**Waiter robot with tray, and its drink station**

**Who and why**
- Small cafés and event caterers want an attraction that also works: a child-sized waiter figure that drives small orders to tables, and a drink station for the counter that fills cups by itself.
- 20 sets a year.

**The robot**
- Wears a ready-made child's waiter uniform, size 104, which staff change for washing. No taller than 1.2 m.
- Its washable tray, 550 to 750 mm above the floor, carries 1 kg besides our menu tablet (78 x 160 x 8.5 mm): two cups, 55 mm at the base and 80 mm at the rim.
- Follows our floor line, 20 to 25 mm wide. Table marks lie 157 mm to its left. Staff enter the table number on the robot.
- At least 0.2 m/s, loaded, on a 3 degree slope. Crosses 3 mm floor steps.
- Base within 350 mm across; turns round within a 550 mm circle.
- Stays upright when tilted 10 degrees any way, loaded or empty.
- Stops 150 mm short of feet, chairs and table tops, forward and backward. Staff can stop it by hand.
- 12 V, 22 W on average, 2.5 hours a charge.
- One person lifts it: 12 kg at most.

**The station**
- Three cold drinks, at least 4 litres of each; 150 ml in under 30 seconds, without touching a control.
- Stands on a table, within 600 x 400 x 600 mm. Our sanitiser dispenser (90 mm foot) stands on top.
- Spills stay away from the electrics; parts that touch drinks are food-safe.

**Both**
- Dry indoor floors. Orders arrive without a cable from 8 m.

**Cost and maker**
- Works cost aim: 3,000 euros a set.
- Built by a small exhibit workshop. No single tool may cost over 1,000 euros, and two fitters assemble everything with hand tools.

The designer's answer:

**A tall figure on a small base**

The hard part is balance. The uniform fixes a figure a little over a metre tall, while the base must stay within 350 mm. I put the mass at 10.6 kg, so 11.6 kg or 114 N loaded. With everything above the hips kept thin, I estimate the loaded centre of mass 324 mm up and 76 mm behind the drive axle.

Turning within 550 mm rules out a steered axle. Two driven wheels, 194 mm apart, steer by their difference. The farthest point from the middle of the axle is a rear swivel wheel turned outward, 234 mm away, so the robot sweeps a 470 mm circle.

What carries the rear? One central caster, 194 mm behind the axle at its contact, leaves 97 x 118/194 = 59 mm of support beside the centre of mass, or 53 mm square to the tipping line. That tips at 9 degrees, short of the brief. Two casters, 172 mm apart, raise it to 93 mm and 16 degrees. Bolted rigidly, though, they let a 3 mm step lift a drive wheel. So both ride on a 10 mm steel beam that rocks 1.1 degrees each way on a 6 mm pin: 172 x tan 1.1° = 3.3 mm. Two spring plungers, 60 mm out, hold it level with 47 N each, or 2.8 N m. At worst, with a swivel wheel turned inward, 84 mm and 14.5 degrees are left sideways, less about 1.3 once the beam rocks.

Forward is now the weak direction: atan(76/324) = 13 degrees. This settles the battery. A lithium pack of some 0.6 kg would bring it down to about 11 degrees and costs more. A sealed lead-acid block of 12 V 7 Ah weighs 2.2 kg and lies flat on the deck, behind the axle. The duty takes 22 W x 2.5 h = 55 Wh of its nominal 84. The deck is 4 mm steel for the same reason: its weight is useful there.

**Driving and stopping with drinks**

On a 3 degree slope, speeding up at 0.3 m/s² with 2.5% rolling drag, the robot needs 6 + 3.5 + 2.8 = 12.3 N, or 0.22 N m at each 70 mm wheel. A bought 12 V gearmotor with a 90:1 head gives 0.3 N m continuously at 67 rpm, which is 0.24 m/s. The wheel sits on its 6 mm shaft without a bearing of its own. Some 35 N acts 18 mm from the gearhead, which bends the shaft to 30 MPa, so I save the cost of an outboard bearing; the life of the gearhead's own bearing is to be tested.

Normal stops ramp down at 0.5 m/s², which takes 58 mm and tilts the drink's surface by 3 degrees. The stop button drops a relay that lays the motors on a 15 ohm resistor. That brakes with about 0.2 N m a wheel; the casters lift at 114 x 76/324 = 27 N, or 0.47 N m a wheel.

Five infrared sensors, 12.5 mm apart, read the line from 10.4 mm above the floor, so a 20 mm line under the row always covers at least one. A sixth reads the table marks. Sonars look forward and backward 42 mm up, for feet and bags, and backward at 678 mm. A range sensor at the throat looks down over the tablet at table tops and seats.

**Arms that hold still**

Powered shoulders would have to hold the tray all day. The load with tray and tablet is 1.6 kg, 171 mm ahead of the shoulders: 2.7 N m, drawn from the battery for no task in the brief. The arms are fixed.

Plastic limbs alone would creep under that load. Inside each arm runs a 5 mm aluminium strip, 24 mm wide and 11 mm in the palm, stressed to less than 10 MPa even with the whole payload on one side. Two dowels and an M6 screw fix it to an aluminium shoulder bar, and two steel tubes of 20 x 1.5 mm take the bar down through the legs.

The body then mainly gives shape; only its hands carry the tray. Its PA12 pieces, hollow but for the hands and mostly 2 mm thick, are sintered in powder, which needs no tool. Moulds would break the 1,000 euro limit many times over. The uniform hides most of the joints.

To change trousers, the legs' ends must come free. The tubes therefore slip over two spigots on the deck, and four M5 screws hold them. The figure is dressed on a bench. Three leads run down 14 mm ducts in the legs, wide enough for their plugs.

The tray is vacuum formed in HIPS, 280 x 140 mm, with an unpierced floor. Clips or screws would trap dirt, so four magnet feet drop into sockets in the hands. Two more magnet pairs hold the tablet's stand through the floor.

**A cover that comes off round the legs**

A one-piece dome could come off only after the figure. Mine is ABS, formed over a plug in two shells that part in the plane of the tubes. Two screws free the rear one, with the robot standing, and give access to the controller's USB socket, the plugs and the figure's screws. A lip with a foam strip seals the seam above the electronics. The keypad lies on the flat top. Fuse, main switch and charging socket sit in a panel at the back.

Controller, motor driver, radio and most sensors are bought modules. A shield on the controller gives the signal leads sockets of different sizes, so the fitters can hardly cross them there. Motor leads pass the deck through a lined slot.

**The station**

Gravity valves are cheaper than pumps, but flow follows the square root of the level: between 300 and 50 mm of head it changes by a factor of 2.4, and a timed portion with it. Three peristaltic pumps give 450 ml a minute each whatever the level, and past its container the drink meets only hoses, the pump's tube and barbs, and a stainless nozzle. A sensor in the bay wall holds them back until it sees a cup.

The carcass is 12 mm plywood, routed with housings and laps that locate its boards, so two people can glue it without jigs. A divider keeps the pump board, radio and supply socket apart from pumps and 5 litre containers. The pump motors and the cup sensor's tail have to share their spaces with hoses, where a leak would wet them, so soft push-on caps close them off. Each motor's lead hangs 22 mm below the hole in its cap, and drips there. The sensor's lead comes down to its cap from above, so a bead of silicone seals it in the hole. A removable pan lies under the wet side, a gutter under the lid's seam drains into it, and a formed drip tray floors the cup bay. Hoses are clipped behind the ridge of each barb.

**Order of assembly**

Drives, caster beam, low sonars and spigots go on the deck first, then battery, boards and line sensor, tested with the wheels lifted and the stop button's socket bridged. The dressed figure follows, then front shell, rear shell, tray and tablet. In the station, pumps, caps and nozzles go on their boards before the second side closes the carcass.

**Check against the brief**

The model that follows still lacks the skirt and the brakes called for below, and both hold up its release, as do the other changes named below and the buyer's choice on leaning children.

- Height: met, 1,077 mm over the headphones. Uniform: size 104, changed off the base, but not worn as bought: shirt and waistcoat need a window for the stop button's box, gloves holes for the hands' posts, trousers a higher hem. The fit is to be tried.
- Tray: met, rim at 642 mm; it lifts off for washing. Payload of 1 kg: met on strength, under 10 MPa in strips that yield at 240, with room for a cup on each side of the tablet.
- Base: met as drawn, 313 mm across with the mark sensor. The skirt may bring it to 350 at most, which leaves 175 - (130 + 37) = 8 mm outside the swivelled rear wheels for its wall and play; to be checked. Turning: met, 470 mm, or 2 x (80 + 175) = 510 with the skirt.
- Speed and slope: met on rated torque. Steps: the beam follows 3.3 mm, but a square hit on a 3 mm step needs about 0.5 N m a drive wheel for a moment, above the 0.3 N m rating, and the controller halts the robot if that lasts 50 ms; to be tested. If it halts, a cut-out that tells steps from seats must follow.
- Line, marks and table number: provided for; tracking to be tested.
- Tilt: 13 degrees by estimate, loaded. Empty, the centre of mass moves to about 90 mm behind the axle and 290 mm up; swivel wheels turned forward then leave atan(70/290) = 13.6 degrees backward; to be tested.
- Stopping distance: missed if braking starts at the 200 mm that I set, as 200 - 58 = 142. It must start at 208 mm plus the way run while sensing, counted from the tray's edge, 95 mm ahead of the low front sonar; to be tested. The stop button is on the back; a stop that holds on a slope is missed.
- Draw and run time: the battery covers them on paper, without the brakes; to be tested.
- Mass: 10.6 kg estimated, with 1.4 kg left for skirt and brakes; to be weighed.
- Station: met, 540 x 362 x 540 mm, 5 litres of each drink, 150 ml in 20 s. Orders come by radio and the cup releases the pump, so no control is touched. Nothing in the model keeps the drinks cold; insulation has to be worked out. The dispenser's foot fits on top. Spills: met inside as drawn; the boards are parted off, and caps close off the pump motors and the cup sensor's tail. The sensor's cap ends 15 mm before the middle container, and its 4 mm lead turns upward there with 1.5 mm to spare. Nothing but care keeps the container off that lead: staff must set it down at the back of the pan. Before release the pan needs a stop in front of the container, and the supply socket a hood against drink running down the back. The motors' heat under their caps is to be tested. Food safety: containers, hoses, pump tubes, pump barbs and nozzles are specified food-grade.
- Radio range: to be tested.
- Assembly by two fitters: to be tried. Cost, and the forming plugs against the tool limit: not costed. Fixed arms, formed and sintered plastics, bought clothes and wheels without outboard bearings serve it.

Weak spots remain. A forward push of 114 x 76/783 = 11 N at the shoulder starts to tip the loaded robot, and a sideways one of about the same size rocks the caster beam. A skid 5 mm above the floor helps only backward. This is the price of a small base, and staff can't always keep children from leaning on it. So a rigid skirt, 350 mm across and close above the floor, must catch the robot 95 mm ahead of the axle, at up to 114 x (76 + 95)/783 = 25 N. A leaning child can push harder, and even a base that fills the 550 mm turning circle, 275 mm all round the middle of the axle, would stand only 114 x (275 - 76)/783 = 29 N when pushed backward, so before release the buyer must choose between a larger base and circle, and a robot kept out of children's reach. The resistor holds nothing at rest: on the 3 degree slope 6 N, or 0.1 N m a wheel, can roll a stopped robot away. Each drive needs a spring-applied brake of more than 0.1 N m at the wheel, yet less than 0.47 - 0.2 = 0.27, since the resistor brakes beside it and the casters mustn't lift. Its type, its place next to the encoder and its draw have to be worked out. The base is open underneath, so keeping hands from the wheels is missed. The skirt must see to that too, yet leave the low sonars a clear view. Its fixing to the deck has to be worked out, and so has a way to cover the tyres, which stand out through the dome's arches, while the front shell still slides off forward. Drinks fall 307 mm from nozzle to cup seat and will splash somewhat; the nozzles must reach lower, as far as the tallest cup allows.

design.py (build123d, millimetres) builds the pieces and their assembly, and ends with product, the parts list, where each made piece names the folder of its shop programs. Its other words: bodies: what moves as one, the first standing still; joins: how the copies of a body hold; joints: a tree, each at 0 in the pose drawn; holds_by: the pair that keeps a setting, or hand, or load; followers: pushed along until they touch; rolls: how it runs on the floor; cables: drawn only; order: each copy with the way it comes from, and how far; show: about six seconds of the product at work; along: threaded on before the wire is fixed; beside: lies by the product; in_place: wound, tied or threaded where it sits; carries: the load of its use; yearly: how many are made in a year; spec: the ratings, loads, sizes and flows of such a product; turn: leaves its place by turning; drives: what moves each axis; tools: tool points with their payload. Part 1 of 4:

FILE: design.py
"""Child-sized waiter robot on a dome-covered driving base, and the drink station that it serves from."""

import math
from functools import cache

from build123d import *


SIDES = (1, -1)  # the robot's left (+x), then its right
UP, DOWN, FRONT, BACK = (0, 0, 1), (0, 0, -1), (0, -1, 0), (0, 1, 0)
ON_BASE = (Align.CENTER, Align.CENTER, Align.MIN)
CLEAR = {3: 3.4, 4: 4.5, 5: 5.5, 6: 6.6}  # clearance holes by thread
PITCH = {3: 0.5, 4: 0.7, 5: 0.8, 6: 1.0, 8: 1.25}
PILOT = {2.2: 1.7, 2.9: 2.3, 3: 2.3, 3.5: 2.8}  # pilot holes of tapping screws
PCB = 1.6
PLAY = 0.5  # a side, where a sintered piece goes over another

# Wheels and drives
WHEEL_D, WHEEL_W, TRACK, AXLE_Y = 70, 26, 194, -80
AXLE_Z = WHEEL_D / 2
RIM_D, RIM_W, RIM_WALL, RIM_WEB, RIDGE_D, RIDGE_W = 54, 24, 2.5, 4, 57, 8
MOTOR_X, GEARBOX_D, GEARBOX_L, MOTOR_D, MOTOR_L, ENCODER_L = 79, 37, 24, 33, 24, 10  # 37 mm gearmotor
SHAFT_D, SHAFT_L, SHAFT_FLAT, SHAFT_OFFSET, BOSS_D, BOSS_L, MOTOR_PCD = 6, 21.5, 2.5, 7, 12, 6, 31
GEARBOX_HOLES = [(MOTOR_PCD / 2 * math.cos(math.radians(a)), SHAFT_OFFSET + MOTOR_PCD / 2 * math.sin(math.radians(a))) for a in (0, 180, 240, 300, 60, 120)]
MOTOR_HOLES = GEARBOX_HOLES[:4]  # the upper two lie too near the bracket's bend
HUB_AT, HUB_D, HUB_L, HUB_FLANGE_D, HUB_FLANGE_T, HUB_PILOT_D, HUB_PCD, SET_SCREW_AT = 7, 16, 13, 32, 4, 12, 23, 6
HUB_FACE, HUB_DEPTH = HUB_L + HUB_FLANGE_T, SHAFT_L - HUB_AT  # the shaft's end stops on the floor of the hub's bore
REAM_STOCK, REAM_SHORT = 0.2, 0.5
HUB_HOLES = [(HUB_PCD / 2 * math.cos(math.radians(a)), HUB_PCD / 2 * math.sin(math.radians(a))) for a in (30, 150, 270)]
BRACKET_T, BRACKET_W, BRACKET_DROP, BRACKET_REACH, BRACKET_R, BRACKET_BORE = 2, 64, 14, 37, 12, BOSS_D + 0.3
BRACKET_HOLES = [(x, z) for x in (-26, 26) for z in (-16, -31)]
CASTER_X, CASTER_Y, CASTER_TRAIL, CASTER_D, CASTER_W, CASTER_H, CASTER_RACE, CASTER_STEM = 86, 97, 17, 40, 18, 52, 7, 8
BEAM_W, BEAM_T, PIVOT_D, PIVOT_L = 24, 10, 6, 45  # both casters ride on a beam that rocks
BEARING_W, BEARING_T, BEARING_EAR, BEARING_BOSS, BEARING_SCREW_X, BEARING_PLAY = 36, 10, 8.5, 14, 12, 0.25
PLUNGER_X, PLUNGER_D, PLUNGER_L, PLUNGER_BALL, PLUNGER_STROKE, LOCK_NUT_T = 60, 8, 16, 4.5, 1.5, 4  # two spring plungers hold the beam level
PIVOT_Z, BEARING_Y = CASTER_H + BEAM_T / 2, (BEAM_W + BEARING_T) / 2 + BEARING_PLAY

# Deck and what it carries
DECK_R, DECK_Z, DECK_T = 137, 64, 4
DECK_TOP = DECK_Z + DECK_T
WELL_X, WELL_Y = 80, -56  # inner corner of each wheel well
CABLE_SLOT, GROMMET_D, MARKER_HOLE, TAIL_HOLE = (8.5, -85, 13, 36), 10, (112, -20), (-44, 119)
BATTERY, BATTERY_Y = (94, 151, 65), 30  # 12 V 7 Ah block, lying on its side
SHEET_T, SADDLE_W, SADDLE_FOOT = 1.5, 64, 15
LINER_T, LINER_FITTED, RADIO_PAD_T = 3, 2, 6  # the liner's foam is squeezed by a third
SADDLE_IN, SADDLE_H = BATTERY[1] / 2 + LINER_FITTED, BATTERY[2] + LINER_FITTED
SADDLE_TOP = DECK_TOP + SADDLE_H + SHEET_T
SADDLE_HOLES = [(x, y) for y in (-87, 87) for x in (-25, 25)]
PANEL_Y, PANEL_TURN, PANEL_W, PANEL_FOOT, PANEL_H = 117, -40, 84, (-6, 14.5), 31  # it stands beside the battery, where its wires have room
PANEL_HOLES = [(s * 36, 0) for s in SIDES]
ROCKER_AT, ROCKER_CUT, JACK_AT, JACK_D, FUSE_AT, FUSE_D = (19.5, 18), (19.2, 12.9), (-21, 18), 8.2, (-1.5, 18), 12.2
ROCKER_DEPTH, BLADE_X, FUSE_DEPTH, RECEPTACLE_L = 11, 3.5, 30, 19
MEGA, MEGA_Y, STANDOFF_L, STANDOFF_D = (53.3, 101.6), 8, 8, 4.2  # Arduino Mega 2560 outline and holes
MEGA_HOLES = [(24.1, -36.8), (-24.1, -35.6), (24.1, 45.7), (-8.9, 15.2)]
MEGA_STRIPS = {"D8": (-24.1, -18, 8), "D0": (-24.1, 3.8, 8), "D14": (-24.1, 26.7, 8), "power": (24.1, -14, 8), "A0": (24.1, 8.9, 8), "A8": (24.1, 31.8, 8)}  # middle and ways of each socket strip
PIN_PITCH, STRIP_H = 2.54, 8.5
SHIELD, SHIELD_Y, SHIELD_GAP = (64, 92), 4.5, 12
SHIELD_HOLES = [(x, y - SHIELD_Y) for x, y in MEGA_HOLES]
SHIELD_PLUGS = {"driver": (-10.5, 40), "encoders": (10, 39.5), "sonar": (-11, 29), "line": (11, 29), "radio": (-11, 19.5), "logic": (11, 19.5),
                "marker": (-12, 1), "range sensor": (-12, -9), "rear sonar": (11, 9), "tail sonar": (-12, -19), "keypad": (0, -30)}
SPACER_L = 7
BOARD_Z = DECK_TOP + SPACER_L
POWER_BOARD, POWER_AT = (76, 44), (-37, -88)
POWER_HOLES = [(x, y) for x in (-34, 34) for y in (-18, 18)]
POWER_PLUGS = {"supply": (-22, 15), "driver": (22, 15), "stop": (-23, -16), "logic": (14, -16)}
DRIVER_AT = (37, -87)
DRIVER_HOLES = [(x, y) for x in (-18.5, 18.5) for y in (-18.5, 18.5)]
SONAR_Y, SONAR_Z, SONAR_CANS, HOLDER_W, HOLDER_T, HOLDER_SCREW_X = -108, 42, 26, 52, 8, 20
SONAR_HOLES = [(-20.5, -8), (20.5, 8)]
SONAR_RELIEF = (SONAR_CANS, 21, 4.5)  # between the cans, for the HC-SR04's crystal and its header's tails
TAIL_Y, TAIL_W, TAIL_CHEEK, TAIL_SCREW_Y, SKID_W, SKID_Y, SKID_GAP = 125, 58, 4, 128, 40, 145, 5  # the low rear sonar's holder ends in a skid
LINE_BOARD, LINE_Y, LINE_SPACER_X, LINE_SPACER_L, LINE_PITCH = (80, 22), -120, 35, 45, 12.5
LINE_PLUG, LINE_HOLES = (0, 4.3), [(s * LINE_SPACER_X, 0) for s in SIDES]
LINE_SENSORS, TCRT = [(k * LINE_PITCH, -3) for k in range(-2, 3)], (10.2, 5.8, 7)  # TCRT5000, which reads from 0.2 to 15
SNAP_HOLE, SNAP_Y = 2.5, 1.9
SENSOR_INSET, SHROUD_NOSE, SHROUD_SEAT, NEST_PLAY = 1, 3, 4, 0.3  # each floor sensor lies back in its guard
MARKER_AT, MARKER_Z, MARKER_BOARD, MARKER_OUT, MARKER_PAIR = (131, -20), 21, (40, 14), 12, (26, 6, 10, 9)  # its board's middle and its infrared pair, from its screw
MARKER_LEG, MARKER_SCREWS = 7, [(-4, s * 11) for s in SIDES]

# Dome: a flat top, a shoulder arc, a flank arc and a drafted skirt
DOME_TOP, DOME_HEM, DOME_FLAT_R, DOME_WALL = 195, 52, 62, 1.7
DOME_ARCS = ((70, 65), (220, 86))  # radius, and the angle from upright at which each ends
ARCH_X, ARCH_W, ARCH_TOP, NOSE_HEM = TRACK / 2, 42, 76, 61
SEAL_SQUEEZE = 1  # a side: 27% of the foam round that tail
PORT_W, PORT_TOP = 66, 97  # opening at the switch panel
TAIL_NOTCH_W = 64  # the hem clears the low rear sonar's beam
SEAM_GAP, LIP_W, LIP_T, LIP_REACH = 0.6, 104, 4.5, (-5.5, 13)  # it parts in the plane of the posts
SEAM_SEAL, TROUGH_W, TROUGH_DEPTH = 6, 8, 2.1  # a half-round strip, squeezed by 30%
BLOCK_R, BLOCK_W, BLOCK_H, BLOCK_ANGLES = 123, 16, 16, (201, 339, 25, 155)  # two for each shell
DOME_SCREW_Z, INSERT_D, INSERT_L = DECK_TOP + BLOCK_H / 2, 5, 8
KEYPAD, KEYPAD_Y, KEY_PITCH = (69, 77), -12, 16
KEYPAD_T, SEAT, SEAT_R, SEAT_DEPTH, RIBBON_SLOT = 0.8, (72, 80), 6, 0.5, (0, 32, 26, 6)  # its skimmed seat and the slot for its tail

# Skeleton of the figure
POST_X, POST_Y, POST_D, POST_WALL, POST_FOOT, POST_TOP, POST_HOLE = 64, 42, 20, 1.5, 88, 800, 22
SPIGOT_D, SPIGOT_TOP, SPIGOT_SCREWS, NOSE_L, NOSE_D, CENTRE_HOLE = POST_D - 2 * POST_WALL - 0.4, 172, (110, 155), 6, 11, 2
PIN_D, ANKLE_PIN_Z, ANKLE_PIN_L, ANKLE_SCREW_Z = 4, 204, 28, 212
DUCT_X, DUCT_Y, DUCT_D, DUCT_WALL = 66, 23, 14, 1.3  # the leads drop through each leg with their plugs on
PLUG_D, PLUG_L, PLUG_HEAD, PLUG_HOLE = POST_D - 2 * POST_WALL - 0.5, 34, 2 + NOSE_L, 6
FLANGE, FLANGE_T = (BATTERY[0] / 2 + LINER_FITTED - POST_X, 28, -38, 24), 6  # edges from the post's axis
FLANGE_HOLES = [(x, y) for x in (-9, 21) for y in (-30, 17)]
BAR_L, BAR_T, BAR_H, BAR_Z, BAR_BOLTS, BAR_TAPPED, BAR_DRILLED = 232, 12, 30, 783, (-8, 8), 14, 19
SHOULDER_SCREW, DOWELS, DOWEL_L, DOWEL_IN, DOWEL_DRILLED, DOWEL_FIT = 6, (-10, 10), 14, 9.5, 11, 0.02  # tight in the bar, and as loose in the strip
DOWEL_SLOT = 5  # the length of the strip's slot for the lower dowel
ARM_Y = POST_Y - POST_D / 2 - BAR_T / 2
STRIP_X, STRIP_T, STRIP_W, TONGUE_W, TONGUE_Y = BAR_L / 2, 5, 24, 11, -130
ELBOW_Z, ELBOW_R = 600, 36
ARM_SCREWS = [(ARM_Y, 700), (-45, ELBOW_Z), (-118, ELBOW_Z)]  # (y, z) in upper arm, forearm and hand
ARM_SEAT = 3  # plastic under each of these screws
WALL, CLOTH = 2, 1.2
WAIST_Z, WAIST_SPIGOT, NECK_Y, NECK_Z, NECK_D, NECK_SPIGOT, SHOULDER_X = 565, 14, 31, 854, 54, 26, 88
NECK_ROOT = 10  # the torso's hollow ends so far under the head's seat
HATCH, HATCH_Y, HATCH_Z, HATCH_T, STOP_HOLE = (84, 110), 82, 690, 2, 16.2
HATCH_HOLES = [(x, z) for x in (-35, 35) for z in (-48, 48)]
POD_W, POD_FOOT, POD_TOP, POD_DEPTH, POD_ROOF, STOP_OUT, REAR_SONAR_UP = 56, -28, 42, 54, 3, 36, -12  # on the hatch cover, from its middle

# Range sensor at the throat: it looks down over the tablet at table tops, seats and guests
RANGER, RANGER_AT, RANGER_TILT = (18, 22, 7), (0, -50, 835), 20
STEM, STEM_Z, STEM_SEAT, RANGER_LEAD_X, RANGER_LEAD_Z = 10, 811, -8, -7, 782  # its holder's stem

# Face and headphones
EYE_X, EYE_Y, EYE_Z, EYE_D, EYE_TURN = 30, -51, 950, 18, 15
EAR_X, CUP_Z, CUP_R, CUP_L, CUSHION_L, BAND_R, BAND_Z = 78, 958, 37, 42, 12, 96, 975

# Sculpted bodies: rows of (place along the spine, x0, x1, y0, y1, fullness)
LEG_ROWS = [(202, 42, 92, 14, 68, 2.1), (235, 40, 95, 10, 71, 2.1), (285, 33, 102, 2, 75, 2.1), (335, 28, 99, -6, 71, 2.1), (395, 11, 102, -17, 83, 2.2),
            (425, -2, 102, -22, 88, 2.2), (460, -42, 101, -27, 94, 2.3), (500, -82, 100, -30, 99, 2.5), (535, -90, 93, -30, 97, 2.6), (WAIST_Z, -86.5, 86.5, -29, 93, 2.6)]
TROUSER_ROWS = [(150, 35, 109, 0, 78, 2.1), (200, 33, 111, -2, 79, 2.1), (270, 24, 114, -10, 84, 2.1), (330, 16, 112, -18, 85, 2.1), (380, 5, 111, -24, 90, 2.2),
                (410, -5, 110, -28, 95, 2.2), (450, -42, 108, -32, 100, 2.3), (495, -84, 106, -35, 104, 2.5), (535, -94, 96, -33, 100, 2.6), (WAIST_Z, -87.8, 87.8, -30.2, 94.2, 2.6)]
CHEST_ROWS = [(540, -97, 97, -35, 101, 2.6), (WAIST_Z, -90, 90, -32.5, 96.5, 2.6), (600, -89, 89, -34, 96, 2.6), (650, -89, 89, -36, 96, 2.7), (715, -91, 91, -34, 97, 2.8),
              (765, -104, 104, -27, 93, 3), (800, -117, 117, -19, 84, 3), (820, -116, 116, -13, 77, 2.8), (833, -90, 90, -8, 72, 2.4), (845, -52, 52, -5, 68, 2.1), (852, -36, 36, -4, 66, 2)]
ARM_ROWS = [(-110, 96, 130, -15, 15, 2.1), (-70, 99, 141, -20, 20, 2.1), (-34, 103, 150, -22, 25, 2.1), (0, 104, 152, -20, 36, 2.2), (34, 104, 151, -22, 25, 2.1),
            (90, 101, 147, -24, 24, 2.1), (140, 94, 140, -24, 24, 2.3), (184, 89, 133, -23, 23, 2.6)]
SLEEVE_ROWS = [(-99, 92, 139, -21, 21, 2), (-84, 92, 148, -24, 25, 2), (-60, 92, 159, -29, 31, 2), (-30, 92, 168, -30, 35, 2.1), (0, 92, 170, -28, 44, 2.1), (34, 92, 167, -31, 36, 2.1),
               (100, 93, 157, -33, 34, 2.1), (145, 87, 148, -32, 33, 2.2), (188, 80, 139, -30, 30, 2.4)]
PALM_ROWS = [(-184, 84, 132, -12, -2, 3), (-176, 79, 137, -14.5, 2, 3), (-160, 79, 138, -15.5, 6, 2.8), (-138, 84, 136, -15.5, 10, 2.5), (-122, 94, 131, -15, 13, 2.2), (-110, 97, 129, -14, 14, 2.1)]
FINGERS, FINGER_R, FINGER_Z = [(86, -194), (101, -201), (116, -203), (130.5, -199)], 6, 607  # (x, y) of each tip
THUMB, THUMB_R = [(126, -124, 604), (143, -160, 607), (143, -190, 619)], 6.5
HEAD_ROWS = [(NECK_Z, -38, 38, -24, 70, 2.1), (864, -51, 51, -39, 81, 2.2), (883, -69, 69, -51, 95, 2.3), (908, -77, 77, -56, 106, 2.3), (940, -80, 80, -57, 113, 2.3), (972, -79, 79, -56, 115, 2.3),
             (1002, -70, 70, -47, 107, 2.3), (1021, -53, 53, -32, 91, 2.2), (1033, -30, 30, -14, 72, 2), (1040, -14, 14, 2, 55, 2), (1044, -4, 4, 19, 37, 2)]
SKULL_ROWS = [(859, -40, 40, -27, 71, 2.1), (867, -51, 51, -38, 79, 2.2), (884, -67, 67, -49, 93, 2.3), (908, -75, 75, -54, 104, 2.3), (940, -78, 78, -55, 111, 2.3), (972, -77, 77, -54, 113, 2.3),
              (1001, -68, 68, -45, 105, 2.3), (1019, -51, 51, -30, 89, 2.2), (1029, -26, 26, -12, 68, 2)]
MASK_ROWS = [(NECK_Z - 1.3, -43, 43, -30, 74, 2.1), (863, -58, 58, -46, 84, 2.2), (882, -80, 80, -59, 96.5, 2.3), (906, -80, 80, -65, 106.8, 2.3), (924, -81, 81, -64, 112, 2.3), (937, -81.2, 81.2, -58.4, 114.2, 2.3)]
BOW_ROWS = [(-54, -18, 18, -2, 2, 3), (-48, -20, 20, -5, 5, 3), (-28, -16, 16, -6, 6, 2.5), (-8, -8, 8, -4, 4, 2), (8, -8, 8, -4, 4, 2), (28, -16, 16, -6, 6, 2.5), (48, -20, 20, -5, 5, 3), (54, -18, 18, -2, 2, 3)]
BOW_Y, BOW_Z, BOW_LEAN = -24, 831, 14
COLLAR = (46, 38, 830, 852)  # radii at its foot and its top, and their heights
COLLAR_LEAF, PLACKET = [(4, 852), (22, 832), (60, 832), (60, 852)], (20, 700, 817, 0.8)  # the placket's width, ends and height
VEST_HEM, VEST_NECK, VEST_BUTTONS, SHIRT_BUTTONS = 548, [(0, 668), (40, 745), (50, 810), (54, 860)], (650, 620, 590), (796, 762, 728, 694)
VEST_ARMHOLE = [(114, 860), (114, 818), (104, 780), (94, 740), (84, 712), (90, 700), (140, 700), (140, 860)]

# Tray and tablet
TRAY, TRAY_FLOOR, TRAY_H, TRAY_LIP, TRAY_T, TRAY_CORNER, TRAY_Y, TRAY_Z = (280, 140), (248, 110), 23, 5, 2.5, 10, -145, 619
TRAY_FEET = [(102, 31), (102, -13)]  # under the floor, from the tray's centre, on each side
TRAY_MAGNET, STAND_MAGNET, MAGNET_T, MAGNET_PLAY = 12, 20, 3, 0.1
CAP_WALL, CAP_FLOOR, CAP_SEAT, CAP_EDGE = 3, 1.5, 0.5, 0.8  # the cups that shut the magnets in
CAP_H, FOOT_D = CAP_FLOOR + MAGNET_T + MAGNET_PLAY, TRAY_MAGNET + 2 * CAP_WALL
FOOT_PLAY, HAND_POST, HAND_POST_H, MAGNET_SCREW_L = 1, 24, 12, 12
CUP_AT = (92, -12)  # a cup of 55 at the base and 80 at the rim stands on each side of the tablet
TART_AT = (100, 9)
FRAME, FRAME_R, FRAME_T, WINDOW, TABLET, FRAME_LEAN = (118, 185), 20, 12, (72, 138), (78, 160, 8.5), 20
FRAME_NOTCH = (-22, 16, 7, 4)  # in its top edge: middle, width, height and depth
FRAME_HOLES = [(x, y) for x in (-46, 46) for y in (40, 130)]
PAD, PAD_FITTED, SIDE_KEY_Y, PLUG_WAY = (60, 90, 1.5), 1, 150, 14  # foam behind the tablet, and the ways to its side key and its USB-C socket
STAND_T, STAND_W, STAND_H, STAND_FOOT, STAND_R, STAND_Y = 2, 104, 142, 46, 5, -3
STAND_MAGNETS = [(s * 34, 21) for s in SIDES]

# Drink station, from its front left corner on the floor
STATION, STATION_AT, STATION_TURN = (540, 360, 540), (240, -140, 0), -7
BAND_H, PLINTH_H, BAY_DEPTH, LID_SEAM = 160, 68, 88, 120
PLY, HOUSING, LAP, WOOD_PLAY, ROUTER_R = 12, 6, 4, 0.2, 4  # board, depth of housings and of laps
INSIDE_W, INSIDE_H, SOFFIT_Z = STATION[0] - 2 * (PLY - HOUSING), STATION[2] - PLY, STATION[2] - BAND_H
DIVIDER_X, PUMP_X, PUMP_Z, PUMP_EARS, HOSE_Z, CAN, CAN_Y = 432, (90, 222, 354), 425, 31, 492, (126, 186, 262), 241
CUP_SEAT, CUP_SEAT_D, CUP_SEAT_DEPTH, DRAIN_W, DRAIN_L, DRAIN_PITCH = (STATION[0] / 2, 44), 57, 3, 6, 110, 14
NOZZLE_PITCH = 16
NOZZLES = [(CUP_SEAT[0] + x * NOZZLE_PITCH / 2, CUP_SEAT[1] + y * DRAIN_PITCH / 2) for x, y in ((-1, -1), (0, 1), (1, -1))]  # each over a drain slot
CUP_SENSOR_AT, CUP_SENSOR_HOLE, CUP_SENSOR_L, SENSOR_PLATE, SENSOR_SCREW_X, SENSOR_POCKET = (CUP_SEAT[0], 120), 18.5, 43, (60, 32, 2), 23, (30, 5)  # (x, z) on the bay wall
NOZZLE_D, NOZZLE_L, NOZZLE_BORE, NOZZLE_HOLE, COLLAR_D, COLLAR_T = 6, 20, 3, 6.5, 12, 2
HOSE_D, BARB_D, BARB_NECK, BARB_RIDGE, BARB_TIP, BARB_L = 7, 5.4, 7, 6.6, 4.6, 12  # for 5 x 7 hose
MOTOR_CAP, SENSOR_CAP, SENSOR_CAP_AT, SPLASH_T = (36, 50, 3), (18, 11.5, 4), 20, 1.5  # bore, depth and lead of the soft caps on the pump motors and the cup sensor's tail
DRIP, DRIP_Y, DRIP_H, DRIP_T, DRIP_STEP, DRIP_CORNER, DRAFT = (514, 73), 49, 30, 2.2, 4, 10, 0.09  # the drip tray in the plinth
COVER_T, COVER_PLAY, FINGER_HOLE = 6, 0.5, (225, 18)
PAN, PAN_H, PAN_T, PAN_LIP = (416, 246), 30, 1.5, 2  # from the bay wall to the back, under the pumps and the containers
PAN_AT = (PUMP_X[1], BAY_DEPTH + PLY + PLAY + PAN[1] / 2)
GUTTER, GUTTER_DRAIN_D, GUTTER_DRAINS = (20, 15, 1.5), 10, (40, 156)  # a channel under the lid's seam, and where it drains into the pan
GUTTER_Z = INSIDE_H - GUTTER[1] - 1
PUMP_BOARD, PUMP_BOARD_AT, INLET_AT, MOTOR_WAY = (72, 72), (486, 430), (486, 330), (486, 496)  # (x, z) on the walls
SENSOR_WAY, SENSOR_WAY_D = (116, 340), 14  # (y, z) on the divider
PUMP_BOARD_HOLES = [(x, y) for x in (-32, 32) for y in (-32, 32)]
PUMP_PLUGS = {"pump 1": (-16, 29), "pump 2": (0, 29), "pump 3": (16, 29), "supply": (-20, -28), "sensor": (-4, -29), "radio": (16, -29)}
DISPENSER_AT, DISPENSER_TURN, WIPES_AT = (302, 50), 20, (270, 108)
DISPENSER_ROWS = [(0, -45, 45, -45, 45, 2), (7, -45, 45, -45, 45, 2), (18, -39, 39, -39, 39, 2), (90, -36, 36, -37, 37, 2), (168, -33, 33, -34, 34, 2)]
SPOUT_ROWS = [(166, -33, 33, -54, 34, 2), (174, -36, 36, -66, 37, 2), (184, -35, 35, -62, 37, 2)]
DISPENSER_SEAMS = [(DISPENSER_ROWS, 19), (SPOUT_ROWS, 180)]  # above its foot, and under its lid


# ---------------------------------------------------------------- sculpting

def upright(s):
    return Plane.XY.offset(s)


def crosswise(s):
    return Plane((s, 0, 0), x_dir=UP, z_dir=(1, 0, 0))


def elbow(s):
    """The arm's spine: s runs from the middle of the elbow up the upper arm, and back along the forearm."""
    quarter = ELBOW_R * math.pi / 4
    bent = max(-quarter, min(quarter, s))
    a = math.pi / 4 - bent / ELBOW_R
    way = Vector(0, math.sin(a), math.cos(a))
    return Plane(Vector(0, ARM_Y - ELBOW_R * (1 - math.cos(a)), ELBOW_Z + ELBOW_R * (1 - math.sin(a))) + way * (s - bent), x_dir=(1, 0, 0), z_dir=way)


def even(rows, count):
    """Rows at even steps, on curves that pass through the given ones and never overshoot them."""
    steps = [math.hypot(b[0] - a[0], max(abs(v - u) for u, v in zip(a[1:5], b[1:5]))) for a, b in zip(rows, rows[1:])]
    rates = [[(v - u) / h for u, v in zip(a, b)] for a, b, h in zip(rows, rows[1:], steps)]
    slopes = [rates[0], *([2 * p * q / (p + q) if p * q > 0 else 0 for p, q in zip(a, b)] for a, b in zip(rates, rates[1:])), rates[-1]]
    out = []
    for i in range(count):
        s, k = i * sum(steps) / (count - 1), 0
        while k < len(steps) - 1 and s > steps[k]:
            s, k = s - steps[k], k + 1
        t, h = s / steps[k], steps[k]
        out.append([(1 + 2 * t) * (1 - t) ** 2 * a + t * (1 - t) ** 2 * h * p + t * t * (3 - 2 * t) * b + t * t * (t - 1) * h * q for a, b, p, q in zip(rows[k], rows[k + 1], slopes[k], slopes[k + 1])])
    return out


def section(row, plane, folds=None, count=24):
    """A closed outline between the row's edges; fullness 2 is an ellipse, 3 nearly a rounded box."""
    s, x0, x1, y0, y1, n = row
    points = []
    for k in range(count):
        a = 2 * math.pi * k / count + math.pi / 4
        c, d = math.cos(a), math.sin(a)
        r, fold = (abs(c) ** n + abs(d) ** n) ** (-1 / n), folds(s, a) if folds else 0
        points.append(plane.from_local_coords(((x0 + x1) / 2 + ((x1 - x0) / 2 * r + fold) * c, (y0 + y1) / 2 + ((y1 - y0) / 2 * r + fold) * d, 0)))
    return Wire([Edge.make_spline(points, periodic=True, parameters=list(range(count + 1)))])


def body(rows, grow=0.0, cap=0.0, ends=(0, 0), spine=upright, folds=None, count=24):
    """A smooth solid through rows, grown or shrunk all round. cap rounds its far end off; ends moves its two ends outward."""
    rows = even(rows, count)
    near = [(rows[max(k - 1, 0)], rows[min(k + 1, count - 1)]) for k in range(count)]
    rows = [[r[0], *(r[i] + grow * (-1) ** i * math.hypot(1, (b[i] - a[i]) / (b[0] - a[0])) for i in range(1, 5)), r[5]] for r, (a, b) in zip(rows, near)]
    for k, beside, move in ((0, 1, -ends[0]), (-1, -2, ends[1])):
        share = move / (rows[k][0] - rows[beside][0])
        rows[k] = [v + (v - u) * share for u, v in zip(rows[beside], rows[k])]
    s, x0, x1, y0, y1, n = rows[-1]
    for a in (16, 32, 47, 61, 73, 84) if cap else ():
        f = (1 - math.cos(math.radians(a))) / 2
        rows.append([s + (cap + grow) * math.sin(math.radians(a)), x0 + (x1 - x0) * f, x1 - (x1 - x0) * f, y0 + (y1 - y0) * f, y1 - (y1 - y0) * f, n])
    return Solid.make_loft([section(r, spine(r[0]), folds) for r in rows])


def row_at(rows, s):
    return min(even(rows, 400), key=lambda r: abs(r[0] - s))


def span(x0, x1, y0, y1, z0, z1):
    return Solid.make_box(x1 - x0, y1 - y0, z1 - z0, Plane((x0, y0, z0)))


def rod(d, start, way, length):
    return Solid.make_cylinder(d / 2, length, Plane(start, z_dir=way))


def slot(width, length):
    """A slot that runs along y, or a circle."""
    with BuildSketch() as s:
        SlotOverall(length, width, rotation=90) if length > width else Circle(width / 2)
    return s.sketch


def capsule(r, start, end):
    """A finger: a rod with two round ends."""
    length = (Vector(end) - Vector(start)).length
    k = r * math.sqrt(0.5)
    side = Wire([Edge.make_three_point_arc((0, 0, -r), (k, 0, -k), (r, 0, 0)), Edge.make_line((r, 0, 0), (r, 0, length)),
                 Edge.make_three_point_arc((r, 0, length), (k, 0, length + k), (0, 0, length + r)), Edge.make_line((0, 0, length + r), (0, 0, -r))])
    way = Vector(end) - Vector(start)
    return Solid.revolve(Face(side), 360, Axis.Z).moved(Plane(start, x_dir=Vector(UP).cross(way).cross(way), z_dir=way).location)


def on(point, way=UP):
    """The place of a fastener whose head faces along way."""
    return Plane(point, z_dir=way).location


def bent_strip(corners, t):
    """The side view of a sheet whose middle follows corners, bent to an inside radius of one thickness."""
    corners = [Vector(c) for c in corners]
    normals = [Vector(UP).cross(b - a).normalized() for a, b in zip(corners, corners[1:])]
    mitres = [normals[0], *((m + n) / (1 + m.dot(n)) for m, n in zip(normals, normals[1:])), normals[-1]]
    left, right = ([c + m * (way * t / 2) for c, m in zip(corners, mitres)] for way in (1, -1))
    face = Face(Wire.make_polygon(right + left[::-1]))
    for k, (m, n) in enumerate(zip(normals, normals[1:]), 1):
        inner, outer = (left, right) if m.cross(n).Z > 0 else (right, left)
        for corner, r in ((inner[k], t), (outer[k], 2 * t)):
            face = face.fillet_2d(r, [face.vertices().sort_by_distance(corner)[0]])
    return face


def sleeve_folds(s, a):
    """Creases gather about the elbow and die out toward cuff and shoulder."""
    return 1.7 * math.exp(-(((s - 25) / 75) ** 2)) * math.sin(s / 6.5 + 2 * math.cos(a)) * (0.6 + 0.4 * math.cos(a))


def trouser_folds(s, a):
    """The legs break in slanting folds below the knee, and hang smooth from the seat."""
    return 2.2 * math.exp(-(((s - 270) / 85) ** 2)) * math.sin(s / 11 + 2.2 * math.cos(a)) * (0.7 + 0.3 * math.cos(a))


def mask_pleats(s, a):
    return 1.3 * math.exp(-(((s - 903) / 22) ** 2)) * math.sin(s / 2.3) * max(-math.sin(a), 0)


@cache
def chest(grow, ends=(0, 0)):
    return body(CHEST_ROWS, grow, ends=ends, count=34)


@cache
def sleeve(grow, past=0):
    return body(SLEEVE_ROWS, grow, cap=24, ends=(past, 0), spine=elbow, folds=sleeve_folds, count=36)


@cache
def arm(grow):
    return body(ARM_ROWS, grow, cap=20, ends=(grow, 0), spine=elbow, count=28)


@cache
def hand(grow):
    """The left hand, palm up, with its four fingers and its thumb."""
    palm = body(PALM_ROWS, grow, ends=(grow, -2 * (grow > 0.5)), spine=elbow, count=12)
    fingers = [capsule(FINGER_R + grow, (x + (108 - x) * 0.12, -150, FINGER_Z - 1), (x, y, FINGER_Z + 2)) for x, y in FINGERS]
    thumb = [capsule(THUMB_R + 1 + grow, THUMB[0], THUMB[1]), capsule(THUMB_R + grow, THUMB[1], THUMB[2])]
    for digit in fingers + thumb:
        palm = palm.fuse(digit)
    return palm


def dome_side(inset, hem=DOME_HEM):
    """Half the dome's section, filled to its axis, so far inside its outer face."""
    centre, start = (DOME_FLAT_R, DOME_TOP - DOME_ARCS[0][0]), 0
    at = lambda r, a: (centre[0] + r * math.sin(math.radians(a)), centre[1] + r * math.cos(math.radians(a)))
    with BuildSketch(Plane.XZ) as side:
        with BuildLine():
            for k, (r, end) in enumerate(DOME_ARCS):
                centre = at(DOME_ARCS[k - 1][0] - r, start) if k else centre
                ThreePointArc(at(r - inset, start), at(r - inset, (start + end) / 2), at(r - inset, end))
                start = end
            x, z = at(r - inset, end)
            Polyline((x, z), (x + (z - hem) / math.tan(math.radians(end)), hem), (0, hem), (0, DOME_TOP - inset), (DOME_FLAT_R, DOME_TOP - inset))
        make_face()
    return side.sketch


@cache
def dome_body(inset, hem=DOME_HEM):
    with BuildPart() as p:
        revolve(dome_side(inset, hem), Axis.Z)
    return p.part


# ---------------------------------------------------------------- standard parts

@cache
def make_screw(d, length):
    """ISO 7380 button head."""
    head_d, head_h, key = {3: (5.7, 1.65, 2), 4: (7.6, 2.2, 2.5), 5: (9.5, 2.75, 3), 6: (10.5, 3.3, 4)}[d]
    with BuildPart() as p:
        with BuildSketch(Plane.XZ):
            with BuildLine():
                Polyline((0.2 * head_d, head_h), (0, head_h), (0, -length), (0.38 * d, -length), (d / 2, 0.12 * d - length), (d / 2, 0), (head_d / 2, 0), (head_d / 2, 0.15 * head_h))
                SagittaArc((head_d / 2, 0.15 * head_h), (0.2 * head_d, head_h), -0.04 * d)
            make_face()
        revolve(axis=Axis.Z)
        with BuildSketch(Plane.XY.offset(head_h)):
            RegularPolygon(key / 2, 6, major_radius=False)
        extrude(amount=-0.6 * head_h, mode=Mode.SUBTRACT)
    return p.part


@cache
def make_tapping_screw(d, length):
    with BuildPart() as p:
        with BuildSketch(Plane.XZ):
            Polygon((0, -length), (0.1 * d, -length), (d / 2, 0.8 * d - length), (d / 2, 0), (0.95 * d, 0), (0.95 * d, 0.48 * d), (0.62 * d, 0.83 * d), (0, 0.83 * d), align=None)
        revolve(axis=Axis.Z)
        with BuildSketch(Plane.XY.offset(0.83 * d)):
            Rectangle(d, 0.22 * d)
            Rectangle(0.22 * d, d)
        extrude(amount=-0.45 * d, mode=Mode.SUBTRACT)
    return p.part


def make_countersunk_screw(d, length):
    with BuildPart() as p:
        with BuildSketch(Plane.XZ):
            Polygon((0, -length), (0.03 * d, -length), (d / 2, 1.2 * d - length), (d / 2, -d / 2), (d, 0), (0, 0), align=None)
        revolve(axis=Axis.Z)
        with BuildSketch():
            Rectangle(d, 0.22 * d)
            Rectangle(0.22 * d, d)
        extrude(amount=-0.4 * d, mode=Mode.SUBTRACT)
    return p.part


def make_set_screw(d, length):
    with BuildPart() as p:
        Cylinder(d / 2, length, align=(Align.CENTER, Align.CENTER, Align.MAX))
        chamfer(p.edges().sort_by(Axis.Z)[0], 0.12 * d)
        with BuildSketch():
            RegularPolygon(d / 4, 6, major_radius=False)
        extrude(amount=-0.4 * d, mode=Mode.SUBTRACT)
    return p.part


@cache
def make_hexagon(d, across, length):
    """A nut, or a pillar that is tapped through."""
    with BuildPart() as p:
        with BuildSketch():
            RegularPolygon(across / 2, 6, major_radius=False)
            Circle(d / 2, mode=Mode.SUBTRACT)
        extrude(amount=length)
    return p.part


@cache
def make_sleeve(d, bore, length):
    with BuildPart() as p:
        Cylinder(d / 2, length, align=ON_BASE)
        Hole(bore / 2)
    return p.part


@cache
def make_pin(d, length):
    """A dowel or spring pin, from z = 0 up."""
    with BuildPart() as p:
        Cylinder(d / 2, length, align=ON_BASE)
        chamfer(p.edges().filter_by(GeomType.CIRCLE), 0.1 * d)
    return p.part


@cache
def make_magnet(d, t):
    with BuildPart() as p:
        Cylinder(d / 2, t, align=ON_BASE)
        chamfer(p.edges().filter_by(GeomType.CIRCLE), 0.15)
    return p.part


def make_hand_magnet():
    """Countersunk for its screw; its face lies at z = 0."""
    with BuildPart() as p:
        with Locations((0, 0, -MAGNET_T)):
            add(make_magnet(TRAY_MAGNET, MAGNET_T))
        CounterSinkHole(CLEAR[3] / 2, 3, counter_sink_angle=90)
    return p.part


def make_plunger():
    """Ball spring plunger; its rim, at z = 0, keeps the ball in against the spring's first load."""
    r = PLUNGER_BALL / 2
    rim = math.sqrt(r * r - (PLUNGER_STROKE - r) ** 2) + 0.01
    with BuildPart() as p:
        with BuildSketch(Plane.XZ):
            Polygon((0, -PLUNGER_L), (PLUNGER_D / 2, -PLUNGER_L), (PLUNGER_D / 2, -0.5), (PLUNGER_D / 2 - 0.5, 0), (rim, 0), (r + 0.05, -0.5), (r + 0.05, -PLUNGER_BALL), (0, -PLUNGER_BALL), align=None)
        revolve(axis=Axis.Z)
        add(span(-0.6, 0.6, -PLUNGER_D, PLUNGER_D, -PLUNGER_L, 1.5 - PLUNGER_L), mode=Mode.SUBTRACT)  # screwdriver slot
    return p.part


def make_plunger_ball():
    with BuildPart() as p:
        Sphere(PLUNGER_BALL / 2)
    return p.part


def make_grommet(width, length):
    """Lines a hole or slot of the deck; it is pushed in from above, until its lip springs out underneath."""
    with BuildPart() as p:
        for z, out, height, taper in ((0, 0.6, -2.5, 25), (0, 0, DECK_T, 0), (DECK_T, 1.3, 1.5, 0)):
            with BuildSketch(Plane.XY.offset(z)):
                add(slot(width + 2 * out, length + 2 * out))
            extrude(amount=height, taper=taper)
        extrude(slot(width - 4, length - 4), amount=2 * DECK_T, both=True, mode=Mode.SUBTRACT)
    return p.part


def make_foam_pad(width, length, t):
    with BuildPart() as p:
        Box(width, length, t, align=ON_BASE)
    return p.part


@cache
def make_insert():
    with BuildPart() as p:
        Cylinder(INSERT_D / 2, INSERT_L, align=(Align.CENTER, Align.CENTER, Align.MAX))
        Hole(2)
    return p.part


def make_receptacle():
    """Insulated receptacle for a 4.8 x 0.8 blade, which enters at z = 0."""
    with BuildPart() as p:
        add(span(-2.2, 2.2, -3.7, 3.7, 0, 10))
        Cylinder(2.2, RECEPTACLE_L, align=ON_BASE)
        add(span(-0.4, 0.4, -2.4, 2.4, 0, 8), mode=Mode.SUBTRACT)
    return p.part


def make_fuse_holder():
    """Panel holder for a 5 x 20 fuse, M12, with its cap outside and a lug at its end and on its side."""
    with BuildPart() as p:
        Cylinder(7.5, 2, align=ON_BASE)
        Cylinder(6, 9, align=ON_BASE)
        add(span(-0.5, 0.5, -6, 6, 7.5, 9), mode=Mode.SUBTRACT)
        add(rod(12, (0, 0, 0), DOWN, 10))
        add(rod(9, (0, 0, 0), DOWN, FUSE_DEPTH - 5))
        add(span(-0.3, 0.3, -1.5, 1.5, -FUSE_DEPTH, 0))
        add(span(-1.5, 1.5, 0, 5.5, -20, -15))
    return p.part


def make_hose_clip():
    """Ear clip, as pinched on the hose behind a barb's ridge."""
    with BuildPart() as p:
        with BuildSketch():
            Circle(HOSE_D / 2 + 0.5)
            with Locations((0, HOSE_D / 2 + 1)):
                Rectangle(3, 3)
            Circle(HOSE_D / 2, mode=Mode.SUBTRACT)
        extrude(amount=5)
    return p.part


def make_rocker():
    with BuildPart() as p:
        Box(21, 15, 2, align=ON_BASE)
        add(span(-9.5, 9.5, -6.35, 6.35, -ROCKER_DEPTH, 0))
        for x in (-BLADE_X, BLADE_X):
            add(span(x - 0.4, x + 0.4, -2.4, 2.4, -ROCKER_DEPTH - 6, -ROCKER_DEPTH))
        with BuildSketch(Plane.XZ):
            Polygon((-8.3, 2), (8.3, 2), (8.3, 5), (-8.3, 3), align=None)
        extrude(amount=5, both=True)
    return p.part


def make_jack():
    with BuildPart() as p:
        Cylinder(5, 2, align=ON_BASE)
        add(rod(8, (0, 0, 0), DOWN, 8))
        add(rod(6.5, (0, 0, -8), DOWN, 5))
        add(rod(5.7, (0, 0, 2), DOWN, 9), mode=Mode.SUBTRACT)
        add(rod(2, (0, 0, 0), DOWN, 7))
    return p.part


# ---------------------------------------------------------------- drives: z runs outward along the axle, y points up

def make_gearmotor():
    with BuildPart() as p:
        add(rod(GEARBOX_D, (0, SHAFT_OFFSET, 0), DOWN, GEARBOX_L))
        add(rod(MOTOR_D, (0, SHAFT_OFFSET, -GEARBOX_L), DOWN, MOTOR_L))
        add(rod(MOTOR_D - 1, (0, SHAFT_OFFSET, -GEARBOX_L - MOTOR_L), DOWN, PCB + 1))  # encoder board
        add(rod(14, (0, SHAFT_OFFSET, -GEARBOX_L - MOTOR_L), DOWN, ENCODER_L))
        add(span(-8, 8, SHAFT_OFFSET + 9, SHAFT_OFFSET + 13.5, -GEARBOX_L - MOTOR_L - ENCODER_L, -GEARBOX_L - MOTOR_L))  # six-way socket
        Cylinder(BOSS_D / 2, BOSS_L, align=ON_BASE)
        add(rod(SHAFT_D + 0.05, (0, 0, -8), UP, 20), mode=Mode.SUBTRACT)
        add([rod(3, (*h, 0), DOWN, 6) for h in GEARBOX_HOLES], mode=Mode.SUBTRACT)
    return p.part


def make_motor_shaft():
    with BuildPart() as p:
        add(rod(SHAFT_D - 0.02, (0, 0, -7.9), UP, SHAFT_L + 7.9))
        chamfer(p.edges().sort_by(Axis.Z)[-1], 0.6)
        add(span(-4, 4, SHAFT_FLAT, 4, BOSS_L + 2.5, SHAFT_L), mode=Mode.SUBTRACT)
    return p.part


BRACKET_TOP = DECK_Z - AXLE_Z
BRACKET_SIDE = [(-BRACKET_DROP, BRACKET_T / 2), (BRACKET_TOP - BRACKET_T / 2, BRACKET_T / 2), (BRACKET_TOP - BRACKET_T / 2, -BRACKET_REACH)]


def make_motor_bracket():
    with BuildPart() as p:
        extrude(Plane.YZ * bent_strip(BRACKET_SIDE, BRACKET_T), amount=BRACKET_W / 2, both=True)
        fillet(p.edges().filter_by(Axis.Z).group_by(Axis.Y)[0], BRACKET_R)
        add(rod(BRACKET_BORE, (0, 0, 0), UP, BRACKET_T), mode=Mode.SUBTRACT)
        add([rod(CLEAR[3], (*h, 0), UP, BRACKET_T) for h in MOTOR_HOLES], mode=Mode.SUBTRACT)
        add([rod(CLEAR[4], (x, BRACKET_TOP, z), FRONT, BRACKET_T) for x, z in BRACKET_HOLES], mode=Mode.SUBTRACT)
    return p.part


def make_hub():
    top = HUB_FACE + RIM_WEB
    with BuildPart() as p:
        with BuildSketch(Plane.XZ):
            Polygon((0, 0), (HUB_D / 2, 0), (HUB_D / 2, HUB_L), (HUB_FLANGE_D / 2, HUB_L), (HUB_FLANGE_D / 2, HUB_FACE), (HUB_PILOT_D / 2, HUB_FACE), (HUB_PILOT_D / 2, top), (0, top), align=None)
        revolve(axis=Axis.Z)
        Cylinder((SHAFT_D - REAM_STOCK) / 2, HUB_DEPTH, align=ON_BASE, mode=Mode.SUBTRACT)
        Cylinder(SHAFT_D / 2, HUB_DEPTH - REAM_SHORT, align=ON_BASE, mode=Mode.SUBTRACT)
        rims = p.edges().filter_by(GeomType.CIRCLE).group_by(Axis.Z)
        chamfer([*rims[0], *rims[-1]], 0.5)
        add(rod(4, (0, 0, SET_SCREW_AT), BACK, HUB_D), mode=Mode.SUBTRACT)  # M4
        add([rod(3, (*h, HUB_L), UP, HUB_FLANGE_T) for h in HUB_HOLES], mode=Mode.SUBTRACT)  # M3
    return p.part


WEB_AT = MOTOR_X + HUB_AT + HUB_FACE - TRACK / 2  # the web's inner face, from the wheel's middle


def rim_barrel():
    with BuildPart() as p:
        Cylinder(RIM_D / 2, RIM_W)
        Cylinder(RIDGE_D / 2, RIDGE_W)
    return p.part


def make_rim():
    with BuildPart() as p:
        add(rim_barrel())
        Hole(RIM_D / 2 - RIM_WALL)
        with BuildSketch(Plane.XY.offset(WEB_AT)):
            Circle(RIM_D / 2 - 1)
            Circle(HUB_PILOT_D / 2 + 0.15, mode=Mode.SUBTRACT)
            with Locations(*HUB_HOLES):
                Circle(CLEAR[3] / 2, mode=Mode.SUBTRACT)
            with PolarLocations(19.5, 6):
                SlotOverall(11, 6, rotation=90, mode=Mode.SUBTRACT)
        extrude(amount=RIM_WEB)
    return p.part


def make_tyre():
    with BuildPart() as p:
        Cylinder(WHEEL_D / 2, WHEEL_W)
        fillet(p.edges().filter_by(GeomType.CIRCLE), 4)
        add(rim_barrel(), mode=Mode.SUBTRACT)
        Hole(RIM_D / 2)
        for s in SIDES:  # tread
            with Locations((0, 0, s * 9)):
                with PolarLocations(WHEEL_D / 2, 20, start_angle=4.5 * s):
                    Box(3, 2.5, 12, mode=Mode.SUBTRACT)
    return p.part


def make_caster_plate():
    """The caster's fixed part: threaded stem, hexagon, upper race and king pin."""
    crown = CASTER_H - CASTER_RACE
    with BuildPart() as p:
        with BuildSketch(Plane.XY.offset(CASTER_H)):
            RegularPolygon(6.5, 6, major_radius=False)
        extrude(amount=-3)
        add(rod(CASTER_STEM, (0, 0, CASTER_H), UP, BEAM_T))
        add(rod(31, (0, 0, crown), UP, CASTER_RACE - 3))  # ball race
        add(rod(8, (0, 0, crown), DOWN, 3.1))  # king pin
        add(rod(13, (0, 0, crown - 3.1), DOWN, 1.2))
    return p.part


def make_caster_fork():
    crown, half = CASTER_H - CASTER_RACE, CASTER_W / 2 + 0.5
    with BuildPart() as p:
        with BuildSketch(Plane.YZ) as side:
            Polygon((-10, crown - 1), (-4, 30), (CASTER_TRAIL - 5, CASTER_D / 2 - 6), (CASTER_TRAIL + 7, CASTER_D / 2 - 6), (CASTER_TRAIL + 7, 30), (10, crown - 1), align=None)
            fillet(side.vertices().group_by(Axis.Y)[0], 5)
        extrude(amount=half + 2, both=True)
        add(span(-half, half, -30, 60, 0, crown - 3), mode=Mode.SUBTRACT)
        add(rod(31, (0, 0, crown), DOWN, 3))
        add(rod(8.1, (0, 0, crown), DOWN, 6), mode=Mode.SUBTRACT)
        add(rod(6, (-half - 3, CASTER_TRAIL, CASTER_D / 2), (1, 0, 0), 2 * half + 6))  # riveted axle
    return p.part


def make_caster_wheel():
    with BuildPart() as p:
        Cylinder(CASTER_D / 2, CASTER_W)
        fillet(p.edges().filter_by(GeomType.CIRCLE), 4)
        Hole(3.05)
    return p.part


BEAM_TAPPED, PIVOT_BORE = [(s * x, 0) for x in (CASTER_X, PLUNGER_X) for s in SIDES], PIVOT_D - 0.02  # M8, for casters and plungers
BEAM_SWING = round(math.degrees(math.atan((DECK_Z - CASTER_H - BEAM_T - 0.1) / (CASTER_X + BEAM_W / 2))), 1)  # until an end meets the deck


def beam_blank():
    with BuildSketch() as s:
        SlotCenterToCenter(2 * CASTER_X, BEAM_W)
    return s.sketch


def make_caster_beam():
    """Its two plungers are set to touch the deck, and hold it level up to 2.8 N m, so that the robot stands on all four wheels.
    A step of up to 3.3 under any wheel rocks it against one of them (4 N m at the end), and both drive wheels stay down."""
    with BuildPart() as p:
        with BuildSketch():
            add(beam_blank())
            with Locations(*BEAM_TAPPED):
                Circle(CASTER_STEM / 2, mode=Mode.SUBTRACT)
        extrude(amount=BEAM_T)
        add(rod(PIVOT_BORE, (0, -BEAM_W / 2, BEAM_T / 2), BACK, BEAM_W), mode=Mode.SUBTRACT)
    return p.part


def make_beam_bearing():
    """Hangs under the deck; z runs along the pin and y points up."""
    top = DECK_Z - PIVOT_Z
    with BuildPart() as p:
        with BuildSketch():
            with Locations((0, top)):
                Rectangle(BEARING_W, BEARING_EAR, align=(Align.CENTER, Align.MAX))
                Rectangle(BEARING_BOSS, top, align=(Align.CENTER, Align.MAX))
            Circle(BEARING_BOSS / 2 - 0.5)
            Circle((PIVOT_D + BEARING_PLAY) / 2, mode=Mode.SUBTRACT)
        extrude(amount=BEARING_T / 2, both=True)
        chamfer(p.edges().filter_by(GeomType.CIRCLE).group_by(SortBy.RADIUS)[0], 0.5)
        add([rod(CLEAR[4], (s * BEARING_SCREW_X, top, 0), FRONT, BEARING_EAR) for s in SIDES], mode=Mode.SUBTRACT)
    return p.part


# ---------------------------------------------------------------- deck

def about(centre, points):
    return [(centre[0] + x, centre[1] + y) for x, y in points]


def turned(angle, points):
    return [tuple(Vector(xy).rotate(Axis.Z, angle))[:2] for xy in points]

BRACKET_SCREWS = [(s * (MOTOR_X + z), AXLE_Y + x) for s in SIDES for x, z in BRACKET_HOLES]
CASTER_SCREWS = [(s * BEARING_SCREW_X, CASTER_Y + t * BEARING_Y) for t in SIDES for s in SIDES]
FLANGE_SCREWS = [(s * (POST_X + x), POST_Y + y) for s in SIDES for x, y in FLANGE_HOLES]
SADDLE_SCREWS = about((0, BATTERY_Y), SADDLE_HOLES)
PANEL_SCREWS = turned(PANEL_TURN, about((0, PANEL_Y), PANEL_HOLES))
BOARD_SCREWS = about(POWER_AT, POWER_HOLES) + about(DRIVER_AT, DRIVER_HOLES)
HOLDER_SCREWS = [(s * HOLDER_SCREW_X, y) for y in (SONAR_Y - HOLDER_T / 2, TAIL_SCREW_Y) for s in SIDES] + about(MARKER_AT, MARKER_SCREWS)
PILLARS = about((0, LINE_Y), LINE_HOLES)
BLOCK_SCREWS = [(BLOCK_R * math.cos(math.radians(a)), BLOCK_R * math.sin(math.radians(a))) for a in BLOCK_ANGLES]
DECK_TAPPED = {4: BRACKET_SCREWS + CASTER_SCREWS + SADDLE_SCREWS + PANEL_SCREWS + BLOCK_SCREWS, 3: BOARD_SCREWS}
DECK_DRILLED = HOLDER_SCREWS + PILLARS


def deck_blank():
    """The deck as it is cut, without its drilled and tapped holes."""
    with BuildSketch() as s:
        Circle(DECK_R)
        with Locations(*[(side * (WELL_X + 50), WELL_Y - 50) for side in SIDES]):
            RectangleRounded(100, 100, 5, mode=Mode.SUBTRACT)
        fillet(s.vertices().filter_by(lambda v: v.Y < 0 and math.hypot(v.X, v.Y) > DECK_R - 1), 4)
        with Locations(CABLE_SLOT[:2]):
            SlotOverall(CABLE_SLOT[3], CABLE_SLOT[2], rotation=90, mode=Mode.SUBTRACT)
        for d, holes in ((GROMMET_D, [MARKER_HOLE, TAIL_HOLE]), (CLEAR[5], FLANGE_SCREWS)):
            with Locations(*holes):
                Circle(d / 2, mode=Mode.SUBTRACT)
    return s.sketch


def make_deck():
    with BuildPart() as p:
        with BuildSketch():
            add(deck_blank())
            for d, holes in (*DECK_TAPPED.items(), (CLEAR[3], DECK_DRILLED)):
                with Locations(*holes):
                    Circle(d / 2, mode=Mode.SUBTRACT)
        extrude(amount=DECK_T)
    return p.part


BATTERY_TABS = [(BATTERY[0] / 2 + 4, -BATTERY[1] / 2 + 14, z) for z in (49, 18)]  # plus, minus


def make_battery():
    with BuildPart() as p:
        Box(*BATTERY, align=ON_BASE)
        fillet(p.edges(), 2)
        for x, y, z in BATTERY_TABS:  # 4.8 mm blade terminals
            add(span(x - 5, x + 0.4, y, y + 3, z - 2.4, z + 2.4))
            add(span(x - 0.4, x + 0.4, y - 8, y + 3, z - 2.4, z + 2.4))
    return p.part


SADDLE_HALF = [(SADDLE_IN + SHEET_T / 2, SADDLE_H + SHEET_T / 2), (SADDLE_IN + SHEET_T / 2, SHEET_T / 2), (SADDLE_IN + SHEET_T + SADDLE_FOOT, SHEET_T / 2)]
SADDLE_SIDE = [(-y, z) for y, z in SADDLE_HALF[::-1]] + SADDLE_HALF
STANDOFFS = about((0, MEGA_Y), turned(180, MEGA_HOLES))  # the controller's USB socket faces the rear
PANEL_SIDE = [(PANEL_FOOT[0], SHEET_T / 2), (PANEL_FOOT[1] - SHEET_T / 2, SHEET_T / 2), (PANEL_FOOT[1] - SHEET_T / 2, PANEL_H)]


def make_battery_saddle():
    """Straps the battery to the deck, and carries the controller."""
    with BuildPart() as p:
        extrude(Plane.YZ * bent_strip(SADDLE_SIDE, SHEET_T), amount=SADDLE_W / 2, both=True)
        add([rod(CLEAR[4], (*h, 0), UP, SHEET_T) for h in SADDLE_HOLES], mode=Mode.SUBTRACT)
        add([rod(STANDOFF_D, (*h, SADDLE_H), UP, SHEET_T) for h in STANDOFFS], mode=Mode.SUBTRACT)
    return p.part


def make_saddle_liner():
    """Drawn at its free thickness: the saddle presses it on the battery's top and ends."""
    with BuildPart() as p:
        with BuildSketch(Plane.YZ) as side:
            with Locations((0, SADDLE_H)):
                Rectangle(2 * SADDLE_IN, 40, align=(Align.CENTER, Align.MAX))
            fillet(side.vertices().group_by(Axis.Y)[-1], SHEET_T)
            with Locations((0, SADDLE_H - LINER_T)):
                Rectangle(2 * (SADDLE_IN - LINER_T), 40, align=(Align.CENTER, Align.MAX), mode=Mode.SUBTRACT)
        extrude(amount=20, both=True)
    return p.part


def make_switch_panel():
    with BuildPart() as p:
        extrude(Plane.YZ * bent_strip(PANEL_SIDE, SHEET_T), amount=PANEL_W / 2, both=True)
        add([rod(CLEAR[4], (*h, 0), UP, SHEET_T) for h in PANEL_HOLES], mode=Mode.SUBTRACT)
        with BuildSketch(Plane.XZ.offset(-PANEL_FOOT[1])):
            with Locations(ROCKER_AT):
                Rectangle(*ROCKER_CUT)
            for d, place in ((JACK_D, JACK_AT), (FUSE_D, FUSE_AT)):
                with Locations(place):
                    Circle(d / 2)
        extrude(amount=SHEET_T, mode=Mode.SUBTRACT)
    return p.part


def bare_board(size, holes, d=3.2):
    with BuildPart() as p:
        with BuildSketch():
            RectangleRounded(*size, 2)
            with Locations(*holes):
                Circle(d / 2, mode=Mode.SUBTRACT)
        extrude(amount=PCB)
    return p.part


def make_power_board():
    return bare_board(POWER_BOARD, POWER_HOLES)


def make_line_board():
    """Each sensor snaps into two holes."""
    with BuildPart() as p:
        add(bare_board(LINE_BOARD, LINE_HOLES))
        add([rod(SNAP_HOLE, (x, y + s * SNAP_Y, 0), UP, PCB) for x, y in LINE_SENSORS for s in SIDES], mode=Mode.SUBTRACT)
    return p.part


def make_shield():
    """Plugs on the controller, and gives each lead a keyed socket of its own with 5 V and ground."""
    return bare_board(SHIELD, SHIELD_HOLES)


def make_controller():
    w, l = MEGA
    with BuildPart() as p:
        add(bare_board(MEGA, MEGA_HOLES))
        for x, y, ways in MEGA_STRIPS.values():
            with BuildSketch(Plane.XY.offset(PCB)):
                with Locations((x, y)):
                    Rectangle(PIN_PITCH, ways * PIN_PITCH)
                    with GridLocations(0, PIN_PITCH, 1, ways):
                        Rectangle(1, 1, mode=Mode.SUBTRACT)
            extrude(amount=STRIP_H)
        add(span(-20, 20, 42, 47, PCB, PCB + STRIP_H))
        add(span(-17.5, -5.5, -l / 2 - 6, -l / 2 + 10, PCB, PCB + 11))  # USB socket
        add(span(11, 20, -l / 2 - 2, -l / 2 + 12, PCB, PCB + 11))  # 7 to 12 V socket, unused
        add(span(-7, 7, -5, 9, PCB, PCB + 1.2))
    return p.part


def make_motor_driver():
    with BuildPart() as p:
        add(bare_board((43, 43), DRIVER_HOLES))
        add(span(-11.5, 11.5, -21, -6, PCB, PCB + 24))  # heat sink
        add([span(x - 1.5, x + 1.5, -22, -11, PCB, PCB + 25) for x in (-8.4, -4.2, 0, 4.2, 8.4)], mode=Mode.SUBTRACT)
        add(span(-10, 10, -6, -1.5, PCB, PCB + 18))
        for s in SIDES:  # motor terminals
            add(span(s * 17.5 - 3.7, s * 17.5 + 3.7, 2, 12, PCB, PCB + 10))
        add(span(-2, 13, 14, 21, PCB, PCB + 10))  # supply terminals
        add(span(-14, -3, 17, 19.5, PCB, PCB + 8.5))  # logic pins
        add([rod(8, (x, 6, PCB), UP, 10) for x in (-6, 6)])
    return p.part


def make_radio():
    with BuildPart() as p:
        Box(37, 16, PCB, align=ON_BASE)
        add(span(-17, 10, -6.5, 6.5, PCB, PCB + 2))
        add(span(14, 18.5, -7.6, 7.6, PCB, PCB + 4))
    return p.part


def make_sonar():
    with BuildPart() as p:
        add(bare_board((45, 20), SONAR_HOLES, 2.4))
        for s in SIDES:
            add(rod(16, (s * SONAR_CANS / 2, 0, PCB), UP, 12))
            add(rod(13, (s * SONAR_CANS / 2, 0, PCB + 11), UP, 1), mode=Mode.SUBTRACT)
        add(span(-5, 5, 5, 7.5, -7, 0))  # header
        add(span(-4.2, 4.2, 5.8, 6.7, PCB, PCB + 2))  # its tails
        with BuildSketch(Plane.XY.offset(PCB)):  # crystal
            with Locations((0, -7.2)):
                SlotOverall(11, 4.5)
        extrude(amount=3.5)
    return p.part
